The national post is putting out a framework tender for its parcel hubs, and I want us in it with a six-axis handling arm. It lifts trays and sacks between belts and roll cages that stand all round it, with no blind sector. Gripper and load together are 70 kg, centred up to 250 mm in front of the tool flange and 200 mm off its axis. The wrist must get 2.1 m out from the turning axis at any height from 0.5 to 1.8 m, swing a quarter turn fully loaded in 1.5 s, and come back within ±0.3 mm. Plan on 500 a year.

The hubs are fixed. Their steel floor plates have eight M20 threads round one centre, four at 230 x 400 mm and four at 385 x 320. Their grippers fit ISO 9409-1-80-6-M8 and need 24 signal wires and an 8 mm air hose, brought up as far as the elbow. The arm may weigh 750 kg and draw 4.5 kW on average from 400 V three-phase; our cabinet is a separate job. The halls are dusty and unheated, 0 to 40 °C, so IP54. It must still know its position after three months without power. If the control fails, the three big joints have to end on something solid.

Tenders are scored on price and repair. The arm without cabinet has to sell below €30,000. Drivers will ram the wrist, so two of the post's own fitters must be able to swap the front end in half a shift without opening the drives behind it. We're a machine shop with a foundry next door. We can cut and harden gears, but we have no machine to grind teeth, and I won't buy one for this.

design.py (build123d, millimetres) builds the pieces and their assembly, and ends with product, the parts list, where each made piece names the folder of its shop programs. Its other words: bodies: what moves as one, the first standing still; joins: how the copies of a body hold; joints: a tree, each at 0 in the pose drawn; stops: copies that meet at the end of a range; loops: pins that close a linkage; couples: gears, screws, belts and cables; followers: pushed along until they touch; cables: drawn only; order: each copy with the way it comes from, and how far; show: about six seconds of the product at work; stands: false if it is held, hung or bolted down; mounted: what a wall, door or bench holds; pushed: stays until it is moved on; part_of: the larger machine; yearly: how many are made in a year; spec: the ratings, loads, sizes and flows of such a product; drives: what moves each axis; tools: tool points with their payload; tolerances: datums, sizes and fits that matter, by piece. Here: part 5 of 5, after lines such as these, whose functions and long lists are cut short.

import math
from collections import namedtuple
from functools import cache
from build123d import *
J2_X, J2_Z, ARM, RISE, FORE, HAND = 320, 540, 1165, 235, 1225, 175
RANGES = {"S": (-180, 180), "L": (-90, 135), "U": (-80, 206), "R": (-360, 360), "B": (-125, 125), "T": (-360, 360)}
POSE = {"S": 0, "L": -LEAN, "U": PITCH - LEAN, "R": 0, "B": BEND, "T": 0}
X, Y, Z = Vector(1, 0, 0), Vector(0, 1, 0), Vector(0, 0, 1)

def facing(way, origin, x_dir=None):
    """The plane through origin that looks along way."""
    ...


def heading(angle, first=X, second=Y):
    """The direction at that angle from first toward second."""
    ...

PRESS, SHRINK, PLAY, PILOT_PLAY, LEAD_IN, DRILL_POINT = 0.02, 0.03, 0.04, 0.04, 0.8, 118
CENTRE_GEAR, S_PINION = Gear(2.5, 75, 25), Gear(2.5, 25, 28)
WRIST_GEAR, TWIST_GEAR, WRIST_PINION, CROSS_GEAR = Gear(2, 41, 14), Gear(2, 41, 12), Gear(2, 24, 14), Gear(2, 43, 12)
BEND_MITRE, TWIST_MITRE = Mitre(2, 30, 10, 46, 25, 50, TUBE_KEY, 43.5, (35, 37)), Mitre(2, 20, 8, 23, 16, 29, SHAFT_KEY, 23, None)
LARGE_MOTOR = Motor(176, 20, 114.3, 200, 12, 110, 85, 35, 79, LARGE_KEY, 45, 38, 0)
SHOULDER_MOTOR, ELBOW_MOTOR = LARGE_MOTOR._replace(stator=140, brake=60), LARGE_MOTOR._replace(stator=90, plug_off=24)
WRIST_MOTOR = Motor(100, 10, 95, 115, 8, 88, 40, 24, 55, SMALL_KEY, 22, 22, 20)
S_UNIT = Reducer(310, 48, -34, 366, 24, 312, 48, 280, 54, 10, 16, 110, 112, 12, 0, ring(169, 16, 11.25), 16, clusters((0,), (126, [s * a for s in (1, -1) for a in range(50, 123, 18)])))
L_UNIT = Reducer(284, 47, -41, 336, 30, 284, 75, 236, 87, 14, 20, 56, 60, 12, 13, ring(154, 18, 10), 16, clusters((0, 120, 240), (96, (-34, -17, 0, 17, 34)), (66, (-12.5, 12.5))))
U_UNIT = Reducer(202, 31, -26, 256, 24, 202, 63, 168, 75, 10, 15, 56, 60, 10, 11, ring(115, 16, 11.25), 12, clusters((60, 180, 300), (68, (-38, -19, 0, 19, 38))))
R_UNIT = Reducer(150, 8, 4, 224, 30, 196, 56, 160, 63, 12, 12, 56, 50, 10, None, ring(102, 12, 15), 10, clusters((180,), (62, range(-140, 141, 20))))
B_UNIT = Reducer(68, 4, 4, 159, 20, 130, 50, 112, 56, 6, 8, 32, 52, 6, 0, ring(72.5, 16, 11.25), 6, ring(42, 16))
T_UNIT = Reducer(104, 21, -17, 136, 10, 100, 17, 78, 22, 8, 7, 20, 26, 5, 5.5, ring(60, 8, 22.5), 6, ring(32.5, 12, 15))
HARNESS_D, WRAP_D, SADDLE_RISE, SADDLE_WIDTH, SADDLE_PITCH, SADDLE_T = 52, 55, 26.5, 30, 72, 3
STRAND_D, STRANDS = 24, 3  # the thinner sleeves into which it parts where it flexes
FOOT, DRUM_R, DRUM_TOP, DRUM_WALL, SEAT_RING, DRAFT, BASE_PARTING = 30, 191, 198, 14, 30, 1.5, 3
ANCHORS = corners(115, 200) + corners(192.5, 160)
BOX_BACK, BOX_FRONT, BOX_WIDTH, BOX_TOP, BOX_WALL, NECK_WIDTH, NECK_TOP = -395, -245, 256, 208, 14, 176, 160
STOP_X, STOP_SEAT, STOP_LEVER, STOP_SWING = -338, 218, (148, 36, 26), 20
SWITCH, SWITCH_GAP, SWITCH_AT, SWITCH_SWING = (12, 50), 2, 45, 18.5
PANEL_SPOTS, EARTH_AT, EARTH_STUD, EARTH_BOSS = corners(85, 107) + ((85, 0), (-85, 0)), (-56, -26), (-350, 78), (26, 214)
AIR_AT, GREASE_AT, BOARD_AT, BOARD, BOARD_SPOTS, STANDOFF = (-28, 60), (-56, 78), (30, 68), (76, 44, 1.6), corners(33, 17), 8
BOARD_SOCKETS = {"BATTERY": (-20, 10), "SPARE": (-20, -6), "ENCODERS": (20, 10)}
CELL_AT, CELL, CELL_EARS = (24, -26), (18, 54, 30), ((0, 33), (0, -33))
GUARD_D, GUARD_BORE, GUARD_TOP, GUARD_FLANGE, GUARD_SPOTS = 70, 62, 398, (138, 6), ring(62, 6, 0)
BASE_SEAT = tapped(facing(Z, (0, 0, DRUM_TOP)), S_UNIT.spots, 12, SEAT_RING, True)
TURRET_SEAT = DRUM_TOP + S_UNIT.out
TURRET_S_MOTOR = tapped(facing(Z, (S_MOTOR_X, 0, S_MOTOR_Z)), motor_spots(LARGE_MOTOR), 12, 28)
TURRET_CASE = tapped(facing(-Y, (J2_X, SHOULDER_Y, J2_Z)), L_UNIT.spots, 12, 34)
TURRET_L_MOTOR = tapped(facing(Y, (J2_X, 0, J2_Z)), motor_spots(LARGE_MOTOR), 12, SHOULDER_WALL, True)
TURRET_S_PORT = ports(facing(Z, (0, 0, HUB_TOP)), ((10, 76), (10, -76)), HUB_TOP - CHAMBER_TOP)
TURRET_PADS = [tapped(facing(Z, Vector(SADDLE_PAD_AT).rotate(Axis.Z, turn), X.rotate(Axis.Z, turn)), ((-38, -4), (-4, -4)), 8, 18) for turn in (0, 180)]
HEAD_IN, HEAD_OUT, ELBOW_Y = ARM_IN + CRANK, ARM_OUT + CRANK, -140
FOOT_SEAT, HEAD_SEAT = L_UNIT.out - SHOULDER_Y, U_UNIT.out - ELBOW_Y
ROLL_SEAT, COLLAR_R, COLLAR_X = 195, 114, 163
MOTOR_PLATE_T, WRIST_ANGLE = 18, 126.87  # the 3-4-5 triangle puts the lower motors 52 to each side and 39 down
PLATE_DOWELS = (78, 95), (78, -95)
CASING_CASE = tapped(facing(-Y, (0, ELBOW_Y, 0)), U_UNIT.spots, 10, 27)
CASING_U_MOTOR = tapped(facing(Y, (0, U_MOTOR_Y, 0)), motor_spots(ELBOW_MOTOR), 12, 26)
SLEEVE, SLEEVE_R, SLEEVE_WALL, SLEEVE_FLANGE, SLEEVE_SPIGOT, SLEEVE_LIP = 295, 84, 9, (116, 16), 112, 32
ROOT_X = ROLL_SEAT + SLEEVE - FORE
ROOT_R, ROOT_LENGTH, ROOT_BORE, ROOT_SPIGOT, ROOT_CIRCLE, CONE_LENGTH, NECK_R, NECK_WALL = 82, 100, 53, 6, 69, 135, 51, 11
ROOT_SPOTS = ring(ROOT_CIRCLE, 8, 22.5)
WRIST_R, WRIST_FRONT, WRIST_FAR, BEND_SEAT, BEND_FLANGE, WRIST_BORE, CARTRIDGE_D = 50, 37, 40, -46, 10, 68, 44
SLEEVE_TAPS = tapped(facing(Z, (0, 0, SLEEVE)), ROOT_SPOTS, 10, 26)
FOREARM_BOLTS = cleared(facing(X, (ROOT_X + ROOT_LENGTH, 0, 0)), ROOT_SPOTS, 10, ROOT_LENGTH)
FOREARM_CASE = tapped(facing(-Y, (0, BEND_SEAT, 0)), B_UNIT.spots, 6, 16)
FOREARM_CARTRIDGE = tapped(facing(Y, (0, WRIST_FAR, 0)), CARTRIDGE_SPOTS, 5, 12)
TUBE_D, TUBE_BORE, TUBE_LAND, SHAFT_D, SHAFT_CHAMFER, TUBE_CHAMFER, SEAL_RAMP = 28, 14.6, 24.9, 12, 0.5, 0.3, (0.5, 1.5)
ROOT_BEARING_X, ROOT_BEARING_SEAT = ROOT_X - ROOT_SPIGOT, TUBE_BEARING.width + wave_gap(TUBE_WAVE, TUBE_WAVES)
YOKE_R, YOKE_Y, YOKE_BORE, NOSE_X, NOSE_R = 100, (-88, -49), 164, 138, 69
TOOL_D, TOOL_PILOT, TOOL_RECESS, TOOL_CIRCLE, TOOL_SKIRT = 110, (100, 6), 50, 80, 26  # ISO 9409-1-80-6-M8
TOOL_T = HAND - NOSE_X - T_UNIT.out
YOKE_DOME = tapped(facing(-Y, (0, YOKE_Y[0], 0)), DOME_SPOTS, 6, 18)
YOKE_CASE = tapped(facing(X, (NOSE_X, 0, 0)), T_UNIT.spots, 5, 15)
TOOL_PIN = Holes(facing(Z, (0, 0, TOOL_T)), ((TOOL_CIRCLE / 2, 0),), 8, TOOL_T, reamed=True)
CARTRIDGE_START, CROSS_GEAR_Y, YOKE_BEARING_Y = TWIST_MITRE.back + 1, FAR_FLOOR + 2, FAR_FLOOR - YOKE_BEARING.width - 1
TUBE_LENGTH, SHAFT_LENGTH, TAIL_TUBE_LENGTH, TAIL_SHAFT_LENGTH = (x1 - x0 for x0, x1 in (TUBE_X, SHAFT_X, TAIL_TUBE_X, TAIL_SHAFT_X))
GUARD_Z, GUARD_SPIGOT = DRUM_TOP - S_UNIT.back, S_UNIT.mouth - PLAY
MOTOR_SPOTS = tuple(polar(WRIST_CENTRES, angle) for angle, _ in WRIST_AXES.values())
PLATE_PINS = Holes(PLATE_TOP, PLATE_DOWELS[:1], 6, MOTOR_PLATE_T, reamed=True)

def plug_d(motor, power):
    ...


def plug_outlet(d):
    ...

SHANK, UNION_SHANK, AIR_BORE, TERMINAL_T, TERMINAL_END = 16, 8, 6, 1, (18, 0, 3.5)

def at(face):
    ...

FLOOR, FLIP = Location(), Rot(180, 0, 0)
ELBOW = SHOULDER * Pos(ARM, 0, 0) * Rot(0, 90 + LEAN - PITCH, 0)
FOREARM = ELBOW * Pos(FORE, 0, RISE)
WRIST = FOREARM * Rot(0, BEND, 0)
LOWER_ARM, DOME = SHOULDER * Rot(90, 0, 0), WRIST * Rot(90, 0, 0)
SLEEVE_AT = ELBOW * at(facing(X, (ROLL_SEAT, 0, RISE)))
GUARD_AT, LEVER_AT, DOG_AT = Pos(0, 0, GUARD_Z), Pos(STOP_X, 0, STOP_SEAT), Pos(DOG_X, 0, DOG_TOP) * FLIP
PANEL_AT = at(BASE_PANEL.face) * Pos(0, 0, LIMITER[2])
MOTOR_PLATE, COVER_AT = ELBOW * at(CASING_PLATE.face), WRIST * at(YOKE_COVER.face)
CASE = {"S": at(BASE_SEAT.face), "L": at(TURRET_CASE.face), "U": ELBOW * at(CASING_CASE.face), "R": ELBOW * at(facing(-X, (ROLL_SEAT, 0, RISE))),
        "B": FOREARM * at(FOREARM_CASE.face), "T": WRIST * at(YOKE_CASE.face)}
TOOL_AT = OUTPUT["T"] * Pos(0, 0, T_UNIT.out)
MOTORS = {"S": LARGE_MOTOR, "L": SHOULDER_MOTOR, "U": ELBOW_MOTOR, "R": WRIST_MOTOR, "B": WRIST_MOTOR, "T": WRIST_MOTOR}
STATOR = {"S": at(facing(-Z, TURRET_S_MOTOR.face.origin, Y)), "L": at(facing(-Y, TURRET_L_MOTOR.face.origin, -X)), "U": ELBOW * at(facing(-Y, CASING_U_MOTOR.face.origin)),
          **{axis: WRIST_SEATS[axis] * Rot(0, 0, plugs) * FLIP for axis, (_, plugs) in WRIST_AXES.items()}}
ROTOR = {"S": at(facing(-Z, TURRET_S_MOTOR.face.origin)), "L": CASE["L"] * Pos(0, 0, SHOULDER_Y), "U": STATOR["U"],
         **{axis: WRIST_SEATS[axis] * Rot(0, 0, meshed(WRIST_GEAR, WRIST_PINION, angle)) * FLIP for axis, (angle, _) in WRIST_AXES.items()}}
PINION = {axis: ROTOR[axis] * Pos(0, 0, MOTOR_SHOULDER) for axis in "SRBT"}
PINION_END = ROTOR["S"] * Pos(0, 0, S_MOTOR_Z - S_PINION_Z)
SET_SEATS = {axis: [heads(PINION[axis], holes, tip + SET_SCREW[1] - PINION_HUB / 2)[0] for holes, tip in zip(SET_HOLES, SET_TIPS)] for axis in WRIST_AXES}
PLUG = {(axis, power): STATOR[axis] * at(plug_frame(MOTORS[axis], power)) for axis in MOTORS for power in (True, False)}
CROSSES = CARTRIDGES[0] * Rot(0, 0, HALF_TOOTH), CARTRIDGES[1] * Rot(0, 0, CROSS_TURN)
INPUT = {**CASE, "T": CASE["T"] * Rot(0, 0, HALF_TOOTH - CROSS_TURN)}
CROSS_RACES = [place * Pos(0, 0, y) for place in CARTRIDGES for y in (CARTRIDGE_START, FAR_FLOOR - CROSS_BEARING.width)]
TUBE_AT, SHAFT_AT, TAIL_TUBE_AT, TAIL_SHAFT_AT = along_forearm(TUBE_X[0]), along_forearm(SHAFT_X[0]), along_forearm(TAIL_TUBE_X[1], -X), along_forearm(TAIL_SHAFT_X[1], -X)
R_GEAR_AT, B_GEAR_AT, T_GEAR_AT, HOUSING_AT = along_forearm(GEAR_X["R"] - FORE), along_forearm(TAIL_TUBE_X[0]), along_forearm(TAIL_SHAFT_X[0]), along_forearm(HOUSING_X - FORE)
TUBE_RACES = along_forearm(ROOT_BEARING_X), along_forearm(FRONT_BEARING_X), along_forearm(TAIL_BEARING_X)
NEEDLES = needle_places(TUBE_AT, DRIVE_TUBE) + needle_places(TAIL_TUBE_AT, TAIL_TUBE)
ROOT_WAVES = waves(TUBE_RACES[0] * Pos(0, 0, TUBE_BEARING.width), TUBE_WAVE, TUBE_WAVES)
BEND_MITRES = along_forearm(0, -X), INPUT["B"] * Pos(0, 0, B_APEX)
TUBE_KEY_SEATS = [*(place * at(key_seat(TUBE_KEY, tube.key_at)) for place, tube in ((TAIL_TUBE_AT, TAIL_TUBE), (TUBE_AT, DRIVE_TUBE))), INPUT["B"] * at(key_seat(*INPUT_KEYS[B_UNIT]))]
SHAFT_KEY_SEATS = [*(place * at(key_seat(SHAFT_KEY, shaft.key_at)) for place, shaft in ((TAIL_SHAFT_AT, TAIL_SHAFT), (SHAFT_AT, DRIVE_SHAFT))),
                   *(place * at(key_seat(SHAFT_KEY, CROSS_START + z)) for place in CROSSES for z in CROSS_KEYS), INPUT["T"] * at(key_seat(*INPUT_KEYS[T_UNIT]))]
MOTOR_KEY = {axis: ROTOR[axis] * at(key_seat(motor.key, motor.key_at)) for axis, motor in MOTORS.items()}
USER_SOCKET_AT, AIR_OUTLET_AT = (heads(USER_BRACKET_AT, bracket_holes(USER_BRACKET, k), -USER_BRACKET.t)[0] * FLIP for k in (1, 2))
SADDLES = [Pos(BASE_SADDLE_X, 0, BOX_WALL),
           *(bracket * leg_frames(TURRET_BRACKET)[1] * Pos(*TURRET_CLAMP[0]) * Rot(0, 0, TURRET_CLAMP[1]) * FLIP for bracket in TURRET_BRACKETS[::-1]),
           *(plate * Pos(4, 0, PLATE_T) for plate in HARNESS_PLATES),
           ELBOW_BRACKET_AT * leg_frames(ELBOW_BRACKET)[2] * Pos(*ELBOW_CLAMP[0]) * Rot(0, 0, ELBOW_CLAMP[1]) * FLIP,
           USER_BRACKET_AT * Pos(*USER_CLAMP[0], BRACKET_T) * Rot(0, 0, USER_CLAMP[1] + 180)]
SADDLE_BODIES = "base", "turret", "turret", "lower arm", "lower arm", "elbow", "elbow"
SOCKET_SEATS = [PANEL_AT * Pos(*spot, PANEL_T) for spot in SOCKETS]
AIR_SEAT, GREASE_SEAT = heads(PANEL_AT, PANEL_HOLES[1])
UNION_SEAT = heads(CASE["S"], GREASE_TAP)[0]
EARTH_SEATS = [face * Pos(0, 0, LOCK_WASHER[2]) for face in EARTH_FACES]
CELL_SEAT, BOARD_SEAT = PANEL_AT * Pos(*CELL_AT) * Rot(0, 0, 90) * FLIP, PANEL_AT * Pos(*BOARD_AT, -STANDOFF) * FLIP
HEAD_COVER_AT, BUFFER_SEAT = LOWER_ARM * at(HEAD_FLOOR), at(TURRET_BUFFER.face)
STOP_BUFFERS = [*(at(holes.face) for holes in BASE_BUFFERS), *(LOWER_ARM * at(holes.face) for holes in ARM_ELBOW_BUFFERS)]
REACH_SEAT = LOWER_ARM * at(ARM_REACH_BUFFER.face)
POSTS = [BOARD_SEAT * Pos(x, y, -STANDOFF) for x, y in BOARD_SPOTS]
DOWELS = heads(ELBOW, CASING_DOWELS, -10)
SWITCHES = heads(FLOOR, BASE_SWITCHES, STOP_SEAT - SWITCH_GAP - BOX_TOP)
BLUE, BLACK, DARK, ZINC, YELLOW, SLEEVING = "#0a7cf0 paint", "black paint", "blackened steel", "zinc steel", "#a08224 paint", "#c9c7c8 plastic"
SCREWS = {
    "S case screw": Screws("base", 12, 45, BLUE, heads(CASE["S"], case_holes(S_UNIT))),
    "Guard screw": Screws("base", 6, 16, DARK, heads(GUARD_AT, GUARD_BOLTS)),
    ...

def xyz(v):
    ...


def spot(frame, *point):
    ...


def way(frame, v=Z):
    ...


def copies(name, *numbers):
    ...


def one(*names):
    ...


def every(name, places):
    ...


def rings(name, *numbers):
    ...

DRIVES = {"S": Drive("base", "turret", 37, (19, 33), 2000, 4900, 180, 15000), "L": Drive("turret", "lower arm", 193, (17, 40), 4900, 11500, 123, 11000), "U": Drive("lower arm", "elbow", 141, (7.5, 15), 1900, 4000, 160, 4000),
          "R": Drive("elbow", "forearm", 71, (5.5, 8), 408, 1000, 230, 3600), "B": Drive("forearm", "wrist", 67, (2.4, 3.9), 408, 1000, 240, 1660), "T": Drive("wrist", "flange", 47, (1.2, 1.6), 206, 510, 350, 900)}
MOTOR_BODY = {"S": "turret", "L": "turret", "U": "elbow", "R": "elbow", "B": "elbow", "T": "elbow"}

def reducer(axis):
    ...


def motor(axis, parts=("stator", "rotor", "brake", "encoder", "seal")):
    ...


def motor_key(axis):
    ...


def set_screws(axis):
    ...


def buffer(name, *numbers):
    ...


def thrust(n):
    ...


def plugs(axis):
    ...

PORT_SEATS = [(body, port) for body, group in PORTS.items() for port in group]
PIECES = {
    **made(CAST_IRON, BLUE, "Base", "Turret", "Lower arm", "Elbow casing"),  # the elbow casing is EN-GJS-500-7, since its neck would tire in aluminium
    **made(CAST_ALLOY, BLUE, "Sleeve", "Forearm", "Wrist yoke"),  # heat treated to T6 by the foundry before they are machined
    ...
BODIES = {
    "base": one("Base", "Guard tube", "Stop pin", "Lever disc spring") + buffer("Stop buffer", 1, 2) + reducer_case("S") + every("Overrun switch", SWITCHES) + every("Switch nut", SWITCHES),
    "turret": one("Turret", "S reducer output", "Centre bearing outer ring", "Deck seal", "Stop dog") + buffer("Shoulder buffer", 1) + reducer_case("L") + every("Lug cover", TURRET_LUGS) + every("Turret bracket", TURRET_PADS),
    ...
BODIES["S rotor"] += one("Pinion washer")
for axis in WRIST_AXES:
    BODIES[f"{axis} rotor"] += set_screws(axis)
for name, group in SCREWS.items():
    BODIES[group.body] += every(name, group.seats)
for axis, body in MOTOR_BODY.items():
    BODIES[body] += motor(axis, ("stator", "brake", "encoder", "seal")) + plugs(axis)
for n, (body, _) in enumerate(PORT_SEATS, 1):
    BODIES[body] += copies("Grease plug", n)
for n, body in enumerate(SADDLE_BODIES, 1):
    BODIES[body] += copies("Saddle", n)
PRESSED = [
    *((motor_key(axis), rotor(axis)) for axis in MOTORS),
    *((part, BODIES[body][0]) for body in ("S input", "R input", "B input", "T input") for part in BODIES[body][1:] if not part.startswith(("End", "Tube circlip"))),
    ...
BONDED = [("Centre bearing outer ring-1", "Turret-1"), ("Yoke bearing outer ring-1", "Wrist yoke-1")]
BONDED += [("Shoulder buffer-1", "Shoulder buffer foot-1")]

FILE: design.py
# The plugs are screwed on by their coupling nuts
PLUGGED = [(plug, socket) for axis in MOTORS for plug, socket in zip(plugs(axis), motor(axis, ("stator", "brake")))]


def hinge(name, on, frame, moves=None, axis=Z, **more):
    return {"name": name, "type": "hinge", "on": on, "moves": moves or name, "at": spot(frame), "axis": way(frame, axis), **more}


def geared(follows, drive, ratio, *between, **more):
    return {"follows": follows, "drive": drive, "ratio": ratio, "between": list(between), **more}


def keyed(gear, shaft, seat):
    """A gear that its key turns with a shaft of the next link."""
    return {"between": [gear, shaft], "at": spot(seat, 0, 0, 3), "axis": way(seat, X)}


# The stop lever stays where the dog leaves it, braked by a greased disc spring in place of a centring spring, so that the dog's blow doesn't throw it on to a switch
# Beyond the range of S it trips an overrun switch, which cuts the drives and drops the brakes, and lands on its buffer. A run at full speed and load bends it, at 94 kN and
# up to 3.5 kJ, before dog or block give; the brake takes the rest, and the lever is renewed. A stiffer stop would break the elbow instead.
JOINTS = [
    *(hinge(axis, drive.on, CASE[axis], drive.moves, -Z if axis in "LRB" else Z, range=[end - POSE[axis] for end in RANGES[axis]], after={other: 0 for other in DRIVES if other != axis}) for axis, drive in DRIVES.items()),
    *(hinge(f"{axis} rotor", body, ROTOR[axis]) for axis, body in MOTOR_BODY.items()),
    hinge("S input", "turret", INPUT["S"]), hinge("R input", "elbow", R_GEAR_AT), hinge("B input", "forearm", BEND_MITRES[1] * Pos(0, 0, BEND_MITRE.back)), hinge("T input", "wrist", INPUT["T"]),
    hinge("B tube", "forearm", TUBE_RACES[1]), hinge("B gear", "elbow", B_GEAR_AT), hinge("T shaft", "forearm", NEEDLES[1]), hinge("T gear", "elbow", T_GEAR_AT),
    hinge("idler shaft", "forearm", CROSS_RACES[0]), hinge("idler gear", "wrist", CROSSES[0] * Pos(0, 0, CROSS_GEAR_Y)), hinge("cross shaft", "wrist", CROSS_RACES[2]),
    hinge("stop lever", "base", LEVER_AT, range=[-STOP_SWING, STOP_SWING], holds_by=one("Lever disc spring", "Stop lever")),
]
FIRST_STAGE = -WRIST_GEAR.teeth / WRIST_PINION.teeth
COUPLES = [
    *(geared(f"{axis} {'rotor' if axis in 'LU' else 'input'}", axis, drive.ratio, f"{axis} reducer input-1", f"{axis} reducer {'case' if axis in 'UR' else 'output'}-1", unit=True) for axis, drive in DRIVES.items()),
    geared("S rotor", "S input", CENTRE_GEAR.teeth / S_PINION.teeth, "S pinion-1", "Centre gear-1"),
    geared("R rotor", "R input", FIRST_STAGE, "R pinion-1", "R gear-1"),
    geared("B tube", "B input", 1, "B mitre gear-1", "B mitre gear-2"),
    geared("B rotor", "B gear", FIRST_STAGE, "B pinion-1", "B gear-1"),
    geared("cross shaft", "T input", -1, "T mitre gear-3", "T mitre gear-4"),
    geared("idler gear", "cross shaft", -1, "Cross gear-1", "Cross gear-2"),
    geared("T shaft", "idler shaft", 1, "T mitre gear-1", "T mitre gear-2"),
    geared("T rotor", "T gear", FIRST_STAGE, "T pinion-1", "T gear-1"),
]


# ---------------------------------------------------------------- order of assembly
def put(what, frame=FLOOR, travel=40, side=Z):
    return {"put": [what] if isinstance(what, str) else what, "from": way(frame, side), "travel": travel}


def first(what):
    return {"put": [what] if isinstance(what, str) else what}


def screwed(name):
    group = SCREWS[name]
    return put(every(name, group.seats), group.seats[0], group.length + 30)


def built(name, steps, frame, travel, side=Z):
    """Steps that are done on the bench, and the group's way in."""
    return [{"group": name, "steps": steps}, put("@" + name, frame, travel, side)]


def motor_in(axis):
    pinion = [put(f"{axis} pinion-1", ROTOR[axis], 90)] if axis in PINION else []
    clamp = [put("Pinion washer-1", PINION_END), screwed("Pinion screw with thread lock")] if axis == "S" else []
    clamp += [put(screw, seat, 15) for screw, seat in zip(set_screws(axis), SET_SEATS[axis])] if axis in SET_SEATS else []
    return built(f"{axis} motor", [first(motor(axis)), put(motor_key(axis), MOTOR_KEY[axis], 15), *pinion, *clamp], ROTOR[axis], 140, -Z)


def key_in(copy, seat, away):
    return {"put": [copy], "path": [way(seat, Z * 3.5), away]}


def shaft_in(name, gear, key, end, frame, length, *behind):
    """A shaft takes its gear and what lies behind it on the bench, and goes into its tube with the spline first."""
    steps = [first(f"{name}-1"), put(f"Shaft key-{key}", SHAFT_KEY_SEATS[key - 1], 10), put(gear, frame), put(f"End washer-{end}", frame), put(f"End screw-{end}", frame), *(put(part, frame, length, -Z) for part in behind)]
    return built(name.lower(), steps, frame, length + 10)


def needles_in(first_number, frame):
    """One from the splined end, then the inner and the outer one from the gear's end."""
    return [put(f"Needle bearing-{first_number}", frame, side=-Z), put(f"Needle bearing-{first_number + 2}", frame, 130), put(f"Needle bearing-{first_number + 1}", frame)]


def cartridge_in(k, name, fastening, *bearing):
    frame, n = CROSSES[k], k + 1
    shaft = [first(f"Cross shaft-{n}"), put(f"Shaft key-{2 * n + 1}", SHAFT_KEY_SEATS[2 * n], 10), put(f"T mitre gear-{n + 1}", frame, 70), put(f"Mitre shim-{n}", frame, 60)]
    steps = [first(f"{name} cartridge-1"), *(put(rings(race), frame) for race in bearing), put(rings("Cross bearing", 2 * n - 1), frame, side=-Z), *built(f"{name} shaft", shaft, frame, 70, -Z),
             put(f"Bearing spacer-{n}", frame, 50), put(rings("Cross bearing", 2 * n), frame), put(f"Gear spacer-{n}", frame), put(f"Shaft key-{2 * n + 2}", SHAFT_KEY_SEATS[2 * n + 1], 10)]
    return [*built(f"{name} cartridge", steps, frame, 90), screwed(fastening)]


def buffer_in(name, n, seat):
    return put(buffer(name, n), seat, 20)


def earthed(n):
    return [put(f"{part}-{n}", EARTH_SEATS[n - 1], 20) for part in ("Earth washer", "Earth terminal", "Earth nut")]


# Flat joints of the grease rooms, and screws whose holes break into them, take liquid gasket; the stop pin, dog screw, buffers' studs and end screws take thread lock. Tight gears go on warm.
# Each room is flushed from a port on its motor's side, through the ways in its reducer's carrier, to a port beyond: for L and U in the arm, for R in the rim of its case, for B in the dome,
# for T in the middle of the flange. S is flushed from the nipple on the connector plate, up through the reducer and out at the hub or the motor's pedestal.
# The splines and the sealed needle bearings are greased for life.
# The harness is drawn in before its saddles go on; the one in the base is screwed down through the connector plate's opening, and the leads are plugged with the plate PANEL_PULL out.
PANEL_PULL = 150
# The tail of the wrist's drive is built on the bench and goes in from behind; two circlips free it, with its gears on.
TAIL_UNIT = [
    first("Tail tube-1"), put("Tube key-1", TUBE_KEY_SEATS[0], 10), put("B gear-1", TAIL_TUBE_AT), *needles_in(4, TAIL_TUBE_AT),
    *shaft_in("Tail shaft", "T gear-1", 1, 1, TAIL_SHAFT_AT, TAIL_SHAFT_LENGTH, "Wave washer-1", thrust(1), "Thrust shim-1"), put(thrust(2), SHAFT_AT), put("Shaft circlip-1", SHAFT_AT),
]
# Forearm and wrist are built as one. The B mitres' shim is picked before the idler's, since it moves the drive shaft too. The dome's outer screws are tightened only when the idler cartridge and its bearing have centred the yoke.
WRIST_UNIT = [
    first("Forearm-1"), put("Tube seal-2", TUBE_AT, 130), put("B mitre shim-1", TUBE_AT, 130),
    *built("drive tube", [first("Drive tube-1"), put(rings("Tube bearing", 2), TUBE_AT), put("Tube spacer-1", TUBE_AT), put("Tube key-2", TUBE_KEY_SEATS[1], 10), put("B mitre gear-1", TUBE_AT), put("Tube circlip-2", TUBE_AT),
                          *needles_in(1, TUBE_AT), *shaft_in("Drive shaft", "T mitre gear-1", 2, 4, SHAFT_AT, SHAFT_LENGTH, thrust(4)),
                          *(put(part, SHAFT_AT, side=-Z) for part in (thrust(3), "Wave washer-2", "Circlip shim-1", "Shaft circlip-2"))], TUBE_AT, SHAFT_LENGTH + 80),
    *(put(part, TUBE_AT, 90, -Z) for part in (*every("Bearing wave washer", ROOT_WAVES)[::-1], rings("Tube bearing", 1), "Tube circlip-1")), put("End cap-1", TUBE_AT),
    *built("yoke", [first("Wrist yoke-1"), put("Yoke seal-1", COVER_AT, 50)], WRIST, 220, X),
    *built("B reducer", [first(reducer("B")), key_in("Tube key-3", TUBE_KEY_SEATS[2], way(CASE["B"], Z * -30)), put("B mitre gear-2", CASE["B"], side=-Z), put("Tube circlip-3", CASE["B"], side=-Z)], CASE["B"], 100), screwed("B case screw"),
    put("Wrist dome-1", DOME), screwed("Dome inner screw"), *cartridge_in(0, "Idler", "Idler screw", "Yoke bearing"), screwed("Dome outer screw with thread lock"), *cartridge_in(1, "Cross", "Cross screw"),
    put("Cross gear-1", COVER_AT), put("Cross gear-2", COVER_AT), put(copies("End washer", 2, 3), COVER_AT), put(copies("End screw", 2, 3), COVER_AT), put("Gear cover-1", COVER_AT), screwed("Cover screw"),
    *built("T reducer", [first(reducer("T")), put("Shaft key-7", SHAFT_KEY_SEATS[6], 10), *(put(part, CASE["T"], side=-Z) for part in ("T mitre gear-4", "End washer-5", "End screw-5"))], CASE["T"], 80), screwed("T case screw"),
    put("Tool flange-1", TOOL_AT), screwed("Flange screw"),
]
ORDER = [
    first("Base-1"), put(every("Floor washer", ANCHORS)), put(every("Floor bolt", ANCHORS), travel=60), buffer_in("Stop buffer", 1, STOP_BUFFERS[0]), buffer_in("Stop buffer", 2, STOP_BUFFERS[1]),
    put(every("Overrun switch", SWITCHES), travel=70), put(every("Switch nut", SWITCHES)), put("Stop lever-1"), put("Lever disc spring-1"), put("Stop pin-1", travel=80),
    put("Earth washer-3"), screwed("Base earth screw"), *earthed(2),
    *built("S reducer", [first(reducer("S")), put("Centre key-1", side=X), put("Centre gear-1", travel=80), put(rings("Centre bearing"), travel=60), put("Guard tube-1", travel=270, side=-Z), screwed("Guard screw"), put("Grease union-1", UNION_SEAT)], FLOOR, 120),
    screwed("S case screw"),
    *built("turret", [first("Turret-1"), put("Deck seal-1", travel=150, side=-Z), put("Stop dog-1", DOG_AT), screwed("Dog screw")], FLOOR, 220), screwed("Turret screw"),
    *motor_in("S"), screwed("S motor screw"),
    put(buffer("Shoulder buffer", 1), BUFFER_SEAT), screwed("Buffer screw"),
    put(reducer("L"), CASE["L"], 120), screwed("L case screw"), *motor_in("L"), screwed("L motor screw"),

    put(copies("Lug cover", 1, 2), side=-Y), screwed("Near lug screw with thread lock"), put(copies("Lug cover", 3, 4), side=Y), screwed("Far lug screw with thread lock"),
    put(every("Turret bracket", TURRET_PADS)), screwed("Turret bracket screw with thread lock"),
    *built("lower arm", [first("Lower arm-1"), buffer_in("Reach buffer", 1, REACH_SEAT), *(buffer_in("Stop buffer", n, STOP_BUFFERS[n - 1]) for n in (3, 4))], LOWER_ARM, 150), screwed("Arm foot screw"),
    *built("elbow", [first("Elbow casing-1"), put(reducer("U"), CASE["U"], 100), screwed("U case screw"), *motor_in("U"), screwed("U motor screw"),
                     *built("R reducer", [first(reducer("R")), put("R key-1", INPUT["R"], 10, X), put("R gear-1", CASE["R"]), put("Tail needle bearing-1", CASE["R"], 60)], ELBOW, 120, X),
                     put(every("Carrier washer", R_UNIT.out_spots), MOTOR_PLATE, 70), screwed("R carrier screw"), put(every("Plate dowel", DOWELS), MOTOR_PLATE)], FLOOR, 120, Y),
    screwed("Arm head screw"), put("Head cover-1", LOWER_ARM), screwed("Head cover screw with thread lock"),
    *built("tail", TAIL_UNIT, MOTOR_PLATE, TAIL_SHAFT_LENGTH + 10),
    *built("tail housing", [first("Tail housing-1"), put("Tube seal-1", HOUSING_AT, side=-Z), put(rings("Tube bearing", 3), HOUSING_AT), put("Housing circlip-1", HOUSING_AT)], HOUSING_AT, 240),
    screwed("Housing screw with thread lock"), put("Tube circlip-4", HOUSING_AT, 220), put("Tube circlip-5", HOUSING_AT, 80), put("Shaft coupling-1", HOUSING_AT), put("Tube coupling-1", HOUSING_AT, 90),
    put("Motor plate-1", MOTOR_PLATE), screwed("Motor plate screw"), *motor_in("R"), *motor_in("B"), *motor_in("T"), screwed("Wrist motor screw"),
    put("Sleeve-1", SLEEVE_AT, 300), screwed("Sleeve screw"), *built("forearm and wrist", WRIST_UNIT, SLEEVE_AT, 90),
    *({"put": copies("Forearm screw", n), "path": [way(FOREARM, X * 125), way(FOREARM * at(FOREARM_BOLTS.face), Vector(radial))]} for n, radial in enumerate(ROOT_SPOTS, 1)),
    *(put(f"Grease plug-{n}", port, 300 if n <= len(TURRET_S_PORT.spots) else 12) for n, (_, port) in enumerate(PORT_SEATS, 1)),
    *({"put": plugs(axis), "path": [way(STATOR[axis], X * 8.2), way(STATOR[axis], Y * 30)]} for axis in MOTORS),
    put(copies("Harness plate", 1, 2), LOWER_ARM), screwed("Harness plate screw with thread lock"),
    put("Elbow bracket-1", ELBOW, 160, -X), screwed("Elbow bracket screw with thread lock"), put(one("Plug guard", "User bracket"), side=Y), screwed("Plug guard screw with thread lock"), screwed("User bracket screw with thread lock"),
    put(["User socket-1", "Air fitting-2"], USER_SOCKET_AT), put(["User socket nut-1", "Air fitting nut-2"], USER_SOCKET_AT, 20, -Z),
    {"put": ["Saddle-1"], "path": [way(FLOOR, Z * 50), way(FLOOR, X * -240)]}, put(copies("Saddle", 3, 4, 5, 6), side=-Y), put(copies("Saddle", 2, 7), side=Y),
    *(screwed(f"{place} saddle screw with thread lock") for place in ("Base", "Far", "Turret", "Arm", "Elbow", "End")),
    put("Plate gasket-1", PANEL_AT), put(every("Gasket limiter", PANEL_SPOTS), PANEL_AT),
    *built("connector plate", [first("Connector plate-1"), put(one("Signal socket", "Power socket"), PANEL_AT), screwed("Socket screw"), put(one("Air fitting", "Grease nipple"), PANEL_AT), put(one("Air fitting nut", "Grease nipple nut"), BOARD_SEAT),
                               screwed("Earth screw"), *earthed(1),
                               put(every("Standoff", POSTS), BOARD_SEAT), put("Battery board-1", BOARD_SEAT), screwed("Board screw"), put("Battery pack-1", BOARD_SEAT), screwed("Battery screw")], PANEL_AT, PANEL_PULL),
    screwed("Panel screw with thread lock"),
]


# ---------------------------------------------------------------- cables
def cable(d, finish, *stations):
    """A station is a body, a point and, where it is held, its direction."""
    points = [Vector(station[1]) for station in stations]
    onward = lambda k: ((points[min(k + 1, len(points) - 1)] - points[k]).normalized() + (points[k] - points[k - 1]).normalized()).normalized()
    return {"d": d, "finish": finish, "through": [[station[0], station[1], station[2] if len(station) > 2 else xyz(onward(k))] for k, station in enumerate(stations)]}


def held(body, frame, point=(0, 0, 0), toward=Z):
    return body, spot(frame, *point), way(frame, toward)


def clamped(n, start=-20, end=20):
    return [held(SADDLE_BODIES[n], SADDLES[n], (x, 0, SADDLE_RISE), X) for x in (start, end)]


def into_plug(axis, power):
    return held(MOTOR_BODY[axis], PLUG[axis, power], plug_outlet(plug_d(MOTORS[axis], power)), -X)


def into_board(socket, pin, toward=-Z):
    x, y = BOARD_SOCKETS[socket]
    return held("base", BOARD_SEAT, (x, y - 2.5 * pin, BOARD[2] + 7), toward)


def on_elbow(*points):
    return [("elbow", spot(ELBOW, *point)) for point in points]


def on_arm(*points):
    return [("lower arm", spot(LOWER_ARM, *point)) for point in points]


def tie(point):
    """A strap round the harness at one of its stations."""
    body, middle, onward = next(station for station in HARNESS["through"] if station[1] == list(point))
    return cable(WRAP_D, "black plastic", *((body, xyz(Vector(middle) + Vector(onward) * s), onward) for s in (-7, 7)))


def laid_up(*stations):
    """A loop from saddle to saddle, as strands that wind once round its middle, so that they share its bends."""
    across, frames, radius = Y, [], STRAND_D / 2 / math.sin(math.pi / STRANDS)
    for _, middle, onward in cable(HARNESS_D, SLEEVING, *stations)["through"]:
        across = (across - Vector(onward) * across.dot(Vector(onward))).normalized()
        frames.append(Plane(middle, x_dir=across, z_dir=onward))
    free = [(b.origin - a.origin).length for a, b in zip(frames[1:-2], frames[2:-1])]
    turns = [0, *(360 * sum(free[:k]) / sum(free) for k in range(len(free) + 1)), 360]

    def station(k, angle):
        lay = 2 * math.pi * radius / sum(free) * (0 < turns[k] < 360)
        return held(stations[k][0], at(frames[k]) * Rot(0, 0, angle + turns[k]), (radius, 0, 0), Vector(0, lay, 1).normalized())

    return [cable(STRAND_D, SLEEVING, *(station(k, 360 * n / STRANDS) for k in range(len(frames)))) for n in range(STRANDS)]


def on_turret(*points):
    return [("turret", list(point)) for point in points]


def in_base(*stations):
    return [("base", xyz(Vector(point)), xyz(toward.normalized())) for point, toward in stations]


def service_loop(start, x, side):
    """From a socket's back to the harness: across the base's box in the plane at x, down that side, and back along the floor."""
    (_, y, top), low, r = start[1], HARNESS_START[1][2], LOOP_R
    return [start, *in_base(((x - r, y, top), X), ((x, y + side * r, top), Y * side), ((x, side * r, top), Y * side), ((x, 2 * side * r, (top + low) / 2), -Z), ((x, side * r, low), Y * -side), ((x + r, 0, low), X)), HARNESS_START]


def coil(start):
    """A hose's service loop: from its fitting's back, three quarters of a turn across the base's box."""
    centre = Vector(start[1]) + Vector(COIL_R, -COIL_R, COIL_R)
    return [start, *in_base(*((centre + X * a / 30 + heading(a, -Z, -Y) * COIL_R, heading(a + 90, -Z, -Y)) for a in (0, 90, 180, 270)))]


def hanging(x, y, end):
    """A thin lead's service loop: down at x to the floor of the base's box, and up to a socket's back."""
    low, r, (back, across, z) = BOX_WALL + 8, 20, end[1]
    return [*in_base(((x, y, low + r), -Z), (((x + back + r) / 2, y, low), -X), ((back + r, (y + across) / 2, (low + z) / 2), Vector(0, across - y, z - low))), end]


def leads(axis, d, start, power_way, encoder_way):
    """A motor's two leads, from where they leave the harness."""
    return [cable(d, "black rubber", start, *power_way, into_plug(axis, True)), cable(7, "black rubber", start, *encoder_way, into_plug(axis, False))]


# The leads on the connector plate have service loops, which let it come PANEL_PULL out for a change of battery
LOOP_R, COIL_R = 48, 36
EARTH_WIRE, REAR_LOOP = "#7fb530 plastic", ((-211, 196, 373), (-295, 91, 376), (-305, -39, 372), (-239, -163, 365), (-128, -229, 366))
HARNESS_START, HARNESS_END = clamped(0, -32)[0], clamped(6, end=32)[1]
S_BRANCH, L_BRANCH, R_BRANCH = held("turret", FLOOR, (0, 0, 470), Vector(0, 0.4, 0.9)), held("turret", FLOOR, (24, 237, 369), X), held("elbow", ELBOW, (-5, 30, 482), Y)
HARNESS = cable(HARNESS_D, SLEEVING, HARNESS_START, clamped(0)[1], ("base", [-42, 0, 66]), held("base", FLOOR, (0, 0, GUARD_Z)), held("base", FLOOR, (0, 0, GUARD_TOP + 80)),
                *on_turret((31, 37, 577), (92, 122, 602), (127, 204, 537), (87, 242, 426)), *clamped(1), *on_turret(*REAR_LOOP), *clamped(2))
ARM_RUN = cable(HARNESS_D, SLEEVING, *clamped(3), *on_arm((585, 0, 258)), *clamped(4))
ELBOW_RUN = cable(HARNESS_D, SLEEVING, *clamped(5), *on_elbow((-24, -52, 446), (-5, 30, 484), (-5, 106, 456)), clamped(6)[0], HARNESS_END)
# Its loops at L and U are 590 and 720 long, enough for the joints' whole ranges, and bow outward; over backward, the one at U lies in the 56 between the cranked arm and the elbow bracket.
# They bend on 88 and 107 at the least, which is too tight for one bundle. So the leads run through them unbroken, but in three thinner sleeves, which flex at 3.5 diameters or more:
L_LOOP = laid_up(*clamped(2), *on_turret((142, -247, 388)), *on_arm((-42, 58, 346), (24, -17, 329), (158, -3, 243)), *clamped(3))
U_LOOP = laid_up(*clamped(4), *on_arm((1037, -4, 299), (1150, -53, 375)), *on_elbow((67, -370, 73), (54, -324, 135), (-68, -142, 201)), *clamped(5))
# Rails, all from the control cabinet through the two bulkhead sockets:
#   power socket: six three-phase amplifier outputs, 400 V, earth, and 24 V 6 A for the six brakes, which the cabinet's stop circuit cuts with the amplifiers.
#     Each motor's thick lead carries its phases, earth and brake pair. At the axes' peak torques, with reducers of 80 % and 1.4 N m an ampere (1.0 in the wrist's motors):
#     S 39 A and L 53 A on the 70 A poles and plugs, 6 mm2; U 25 A on the 40 A poles, 4 mm2; R, B and T 11 A at most on the 16 A poles, 1.5 mm2; the brakes on the 10 A poles.
#   signal socket: 5 V 2 A and a serial pair for each absolute encoder, by its thin lead; 24 user wires to the socket on the elbow; 24 V 20 mA and a pair for each overrun switch of S, which opens the cabinet's stop circuit.
#   earth: from the power socket by one lead to the base's own screw, tapped bare into the iron, and by another to the connector plate's, both over serrated washers; the cabinet holds the fuses.
#   air: one 8 mm hose from the connector plate to the user's bracket on the elbow, 0.49 MPa at most.
#   battery pack: 3.6 V, 1 mA, through the battery board into the signal cable; it keeps the encoders' turn counts while the cabinet is off.
CABLES = [
    HARNESS, *L_LOOP, ARM_RUN, *U_LOOP, ELBOW_RUN,
    cable(80, SLEEVING, held("turret", FLOOR, (4, 0, GUARD_TOP + 2)), held("turret", FLOOR, (4, 4, GUARD_TOP + 104), Vector(0, 0.1, 1))),  # the sleeve's boot over the guard tube
    *(cable(WRAP_D, "black rubber", *clamped(n, -32, 32)) for n in range(len(SADDLES))),  # rubber wraps, which the saddles squeeze
    tie(REAR_LOOP[1]), tie(REAR_LOOP[4]),
    *(cable(WRAP_D + 0.5, "white plastic", *clamped(n, x - 2.5, x + 2.5)) for n in range(len(SADDLES)) for x in (-23, 23)),  # cable ties round the wraps
    *(cable(14, "black rubber", *service_loop(held("base", SOCKET_SEATS[1], (34, y, -20), -Z), x, 1)) for x, y in ((-326, 8), (-310, -8))),  # the motors' power leads, in two bundles
    cable(14, "black rubber", *service_loop(held("base", SOCKET_SEATS[0], (44, 8, -20), -Z), -288, -1)),
    cable(8, "blue plastic", *coil(held("base", AIR_SEAT, (0, 0, -SHANK), -Z)), *in_base(((-300, 36, 56), Vector(3, -1.5, -1))), HARNESS_START),
    cable(8, "black rubber", *coil(held("base", GREASE_SEAT, (0, 0, -SHANK), -Z)), *in_base(((-296, 60, 40), Vector(4, -1, 0))), ("base", [-210, 50, 76]), ("base", [-136, 46, 88]), held("base", UNION_SEAT, (0, 0, 14), -Z)),  # grease hose
    cable(4, EARTH_WIRE, held("base", EARTH_SEATS[0], TERMINAL_END, X), ("base", [-380, -28, 88]), ("base", [-350, -44, 96]), ("base", [-346, -58, 106]), held("base", SOCKET_SEATS[1], (8, 0, -20))),
    cable(4, EARTH_WIRE, held("base", EARTH_SEATS[1], TERMINAL_END, X), ("base", [-336, 40, 160]), ("base", [-290, -10, 120]), *hanging(-282, -50, held("base", SOCKET_SEATS[1], (-8, 0, -20)))),
    *(cable(4, "black rubber", held("base", switch, (0, 0, -SWITCH[1]), -Z), *hanging(-282, y, held("base", SOCKET_SEATS[0], (0, y / 4, -20)))) for switch, y in zip(SWITCHES, (24, -24))),
    cable(8, "blue plastic", HARNESS_END, *on_elbow((76, 156, 272)), held("elbow", AIR_OUTLET_AT, (0, 0, -SHANK))),
    cable(11, "black rubber", HARNESS_END, *on_elbow((88, 154, 258)), held("elbow", USER_SOCKET_AT, (0, 0, -SHANK))),
    *(cable(1.6, finish, held("base", CELL_SEAT, (x, -20, CELL[0])), into_board("BATTERY", pin)) for pin, (finish, x) in enumerate((("red plastic", 10), ("black plastic", 7.5)))),
    *(cable(1.6, finish, into_board("ENCODERS", pin, Z), held("base", SOCKET_SEATS[0], (26, 8 + 3 * pin, -20))) for pin, finish in enumerate(("red plastic", "black plastic"))),
    *leads("S", 16, S_BRANCH, on_turret((-2, 45, 515), (-33, 101, 528)), on_turret((-46, 54, 538))),
    *leads("L", 16, L_BRANCH, on_turret((166, 154, 392)), on_turret((170, 206, 410))),
    *leads("R", 12, R_BRANCH, on_elbow((-10, 82, 450)), on_elbow((-50, 80, 372))),
    *leads("T", 12, HARNESS_END, on_elbow((-16, 136, 278)), on_elbow((-36, 132, 278))),
    *leads("B", 12, HARNESS_END, on_elbow((-40, 124, 240), (-42, 96, 154)), on_elbow((-36, 118, 236), (-54, 90, 158))),
    *leads("U", 14, HARNESS_END, on_elbow((62, 140, 170), (108, 136, 76)), on_elbow((44, 126, 186), (74, 116, 112))),
]


def piloted(seat, *pilots):
    """A link's tolerances. seat: a point on the face that it is bolted by; a pilot is the plane of its mouth and its diameter, the first one the link's own."""
    (mouth, d), size = pilots[0], lambda d: "h7" if d == SLEEVE_SPIGOT - PILOT_PLAY else "H7"
    return {"general": "ISO 2768-mK", "datums": [xyz(seat), spot(at(mouth), d / 2, 0, -2)], "features": [{"at": spot(at(mouth), 0, 0, -2), "d": d, "size": size(d)} for mouth, d in pilots]}


product = {
    "name": "Six-axis long-reach handling robot, 70 kg",
    "yearly": 500,
    "pieces": PIECES,
    "bodies": BODIES,
    "joins": [[a, b, "press"] for a, b in PRESSED + PLUGGED] + [[a, b, "glue"] for a, b in BONDED],
    "joints": JOINTS,
    "couples": COUPLES,
    "loops": [keyed("B gear", "B tube", TUBE_KEY_SEATS[0]), keyed("T gear", "T shaft", SHAFT_KEY_SEATS[0]), keyed("idler gear", "idler shaft", SHAFT_KEY_SEATS[3])],
    "followers": [{"joint": "stop lever", "between": ["Stop lever-1", "Stop dog-1"], "pushed": True}],
    "stops": [{"joint": "stop lever", "at": side * STOP_SWING, "between": ["Stop lever-1", f"Stop buffer-{n}"]} for n, side in ((1, 1), (2, -1))],
    # Rated and peak are the lesser of reducer and motor; full speed, which only short moves ask, is 3330, 3960 and 3760 rpm in the S, L and U motors and 4700 in the wrist's.
    # The T motor turns with B as well as with R
    "drives": [{"joint": axis, "by": motor(axis, ("stator", "rotor")), "rated": drive.rated, "peak": drive.peak, "speed": drive.speed, "brake": True, **({"with": "R"} if axis in "BT" else {})} for axis, drive in DRIVES.items()],
    "tools": [{"on": "Tool flange-1", "at": spot(TOOL_AT, 0, 0, TOOL_T), "payload_kg": 70}],
    "cables": CABLES,
    "order": ORDER,
    "show": [{"move": dict(zip(DRIVES, pose)), "seconds": seconds} for pose, seconds in (
        ((-50, 75, 12, 0, -10, 0), 1.4), ((-50, 90, 12, 0, -25, 90), 0.6), ((0, 30, 15, 90, -60, 180), 1.2), ((70, 80, 20, 180, -110, 360), 1.4), ((0, 0, 0, 0, 0, 0), 1.6))],
    "stands": False,
    "mounted": ["Base-1"],
    "part_of": "robot cell with a steel floor plate",
    "tolerances": {
        "Tool flange": {"general": "ISO 2768-mK", "datums": [[30, 12, TOOL_T], [TOOL_RECESS / 2, 0, TOOL_T / 2]],
                        "features": [{"at": [0, 0, TOOL_T / 2], "d": TOOL_RECESS, "size": "H7"}, {"at": [*TOOL_PIN.spots[0], TOOL_T / 2], "size": "H7", "position": 0.05}]},
        # The circlip's shim and the wave washers take up the rest of the lengths.
        "Drive tube": {"general": "ISO 2768-mK", "datums": [[9, 0, 0], [0, TUBE_D / 2, 100]], "features": [{"at": [10, 0, TUBE_LENGTH], "place": 0.2}]},
        "Drive shaft": {"general": "ISO 2768-mK", "datums": [[3, 0, 0], [0, SHAFT_D / 2, 60]], "features": [{"at": [4, 0, SHAFT_LENGTH], "place": 0.2}]},
        # The pilots of reducers and motors set the axes, and the centres of the spur pairs.
        "Base": piloted((S_UNIT.pilot / 2 + 10, 0, DRUM_TOP), (BASE_SEAT.face, S_UNIT.pilot)),
        "Turret": piloted((S_UNIT.out_d / 2 - 10, 0, TURRET_SEAT), (facing(-Z, (0, 0, TURRET_SEAT - 4)), S_UNIT.out_d), (TURRET_CASE.face, L_UNIT.pilot), (TURRET_S_MOTOR.face, LARGE_MOTOR.pilot), (TURRET_L_MOTOR.face, LARGE_MOTOR.pilot)),
        "Lower arm": piloted((L_UNIT.out_d / 2 - 5, 0, FOOT_SEAT), (facing(-Z, (0, 0, FOOT_SEAT - 5)), L_UNIT.out_d), (facing(-Z, (ARM, 0, HEAD_SEAT - 5)), U_UNIT.out_d)),
        "Elbow casing": piloted((U_UNIT.pilot / 2 + 5, ELBOW_Y, 0), (CASING_CASE.face, U_UNIT.pilot), (CASING_U_MOTOR.face, ELBOW_MOTOR.pilot), (facing(X, (ROLL_SEAT - R_UNIT.out + 4, 0, RISE)), R_UNIT.out_d)),
        "Sleeve": piloted((R_UNIT.pilot / 2 + 10, 0, 0), (facing(-Z, (0, 0, 0)), R_UNIT.pilot), (SLEEVE_TAPS.face, SLEEVE_SPIGOT)),
        "Forearm": piloted((ROOT_X, 0, ROOT_CIRCLE), (facing(-X, (ROOT_BEARING_X, 0, 0)), SLEEVE_SPIGOT - PILOT_PLAY), (FOREARM_CASE.face, B_UNIT.pilot), (FOREARM_CARTRIDGE.face, CARTRIDGE_D)),
        "Wrist yoke": piloted((YOKE_R - 4, YOKE_Y[0], 0), (YOKE_DOME.face, YOKE_BORE), (YOKE_CASE.face, T_UNIT.pilot)),
        "Motor plate": {"general": "ISO 2768-mK", "datums": [[120, 60, 0], [PLATE_DOWELS[0][0] + PLATE_PINS.d / 2, PLATE_DOWELS[0][1], MOTOR_PLATE_T / 2]],
                        "features": [{"at": [x, y, MOTOR_PLATE_T - 2], "d": WRIST_MOTOR.pilot, "size": "H7", "position": 0.05} for x, y in MOTOR_SPOTS]},
    },
    "spec": {"grams": 677000, "volts": 400, "watts": 4500, "ip": 54, "mates": [["Tool flange-1", "PCD 80"]]},
}
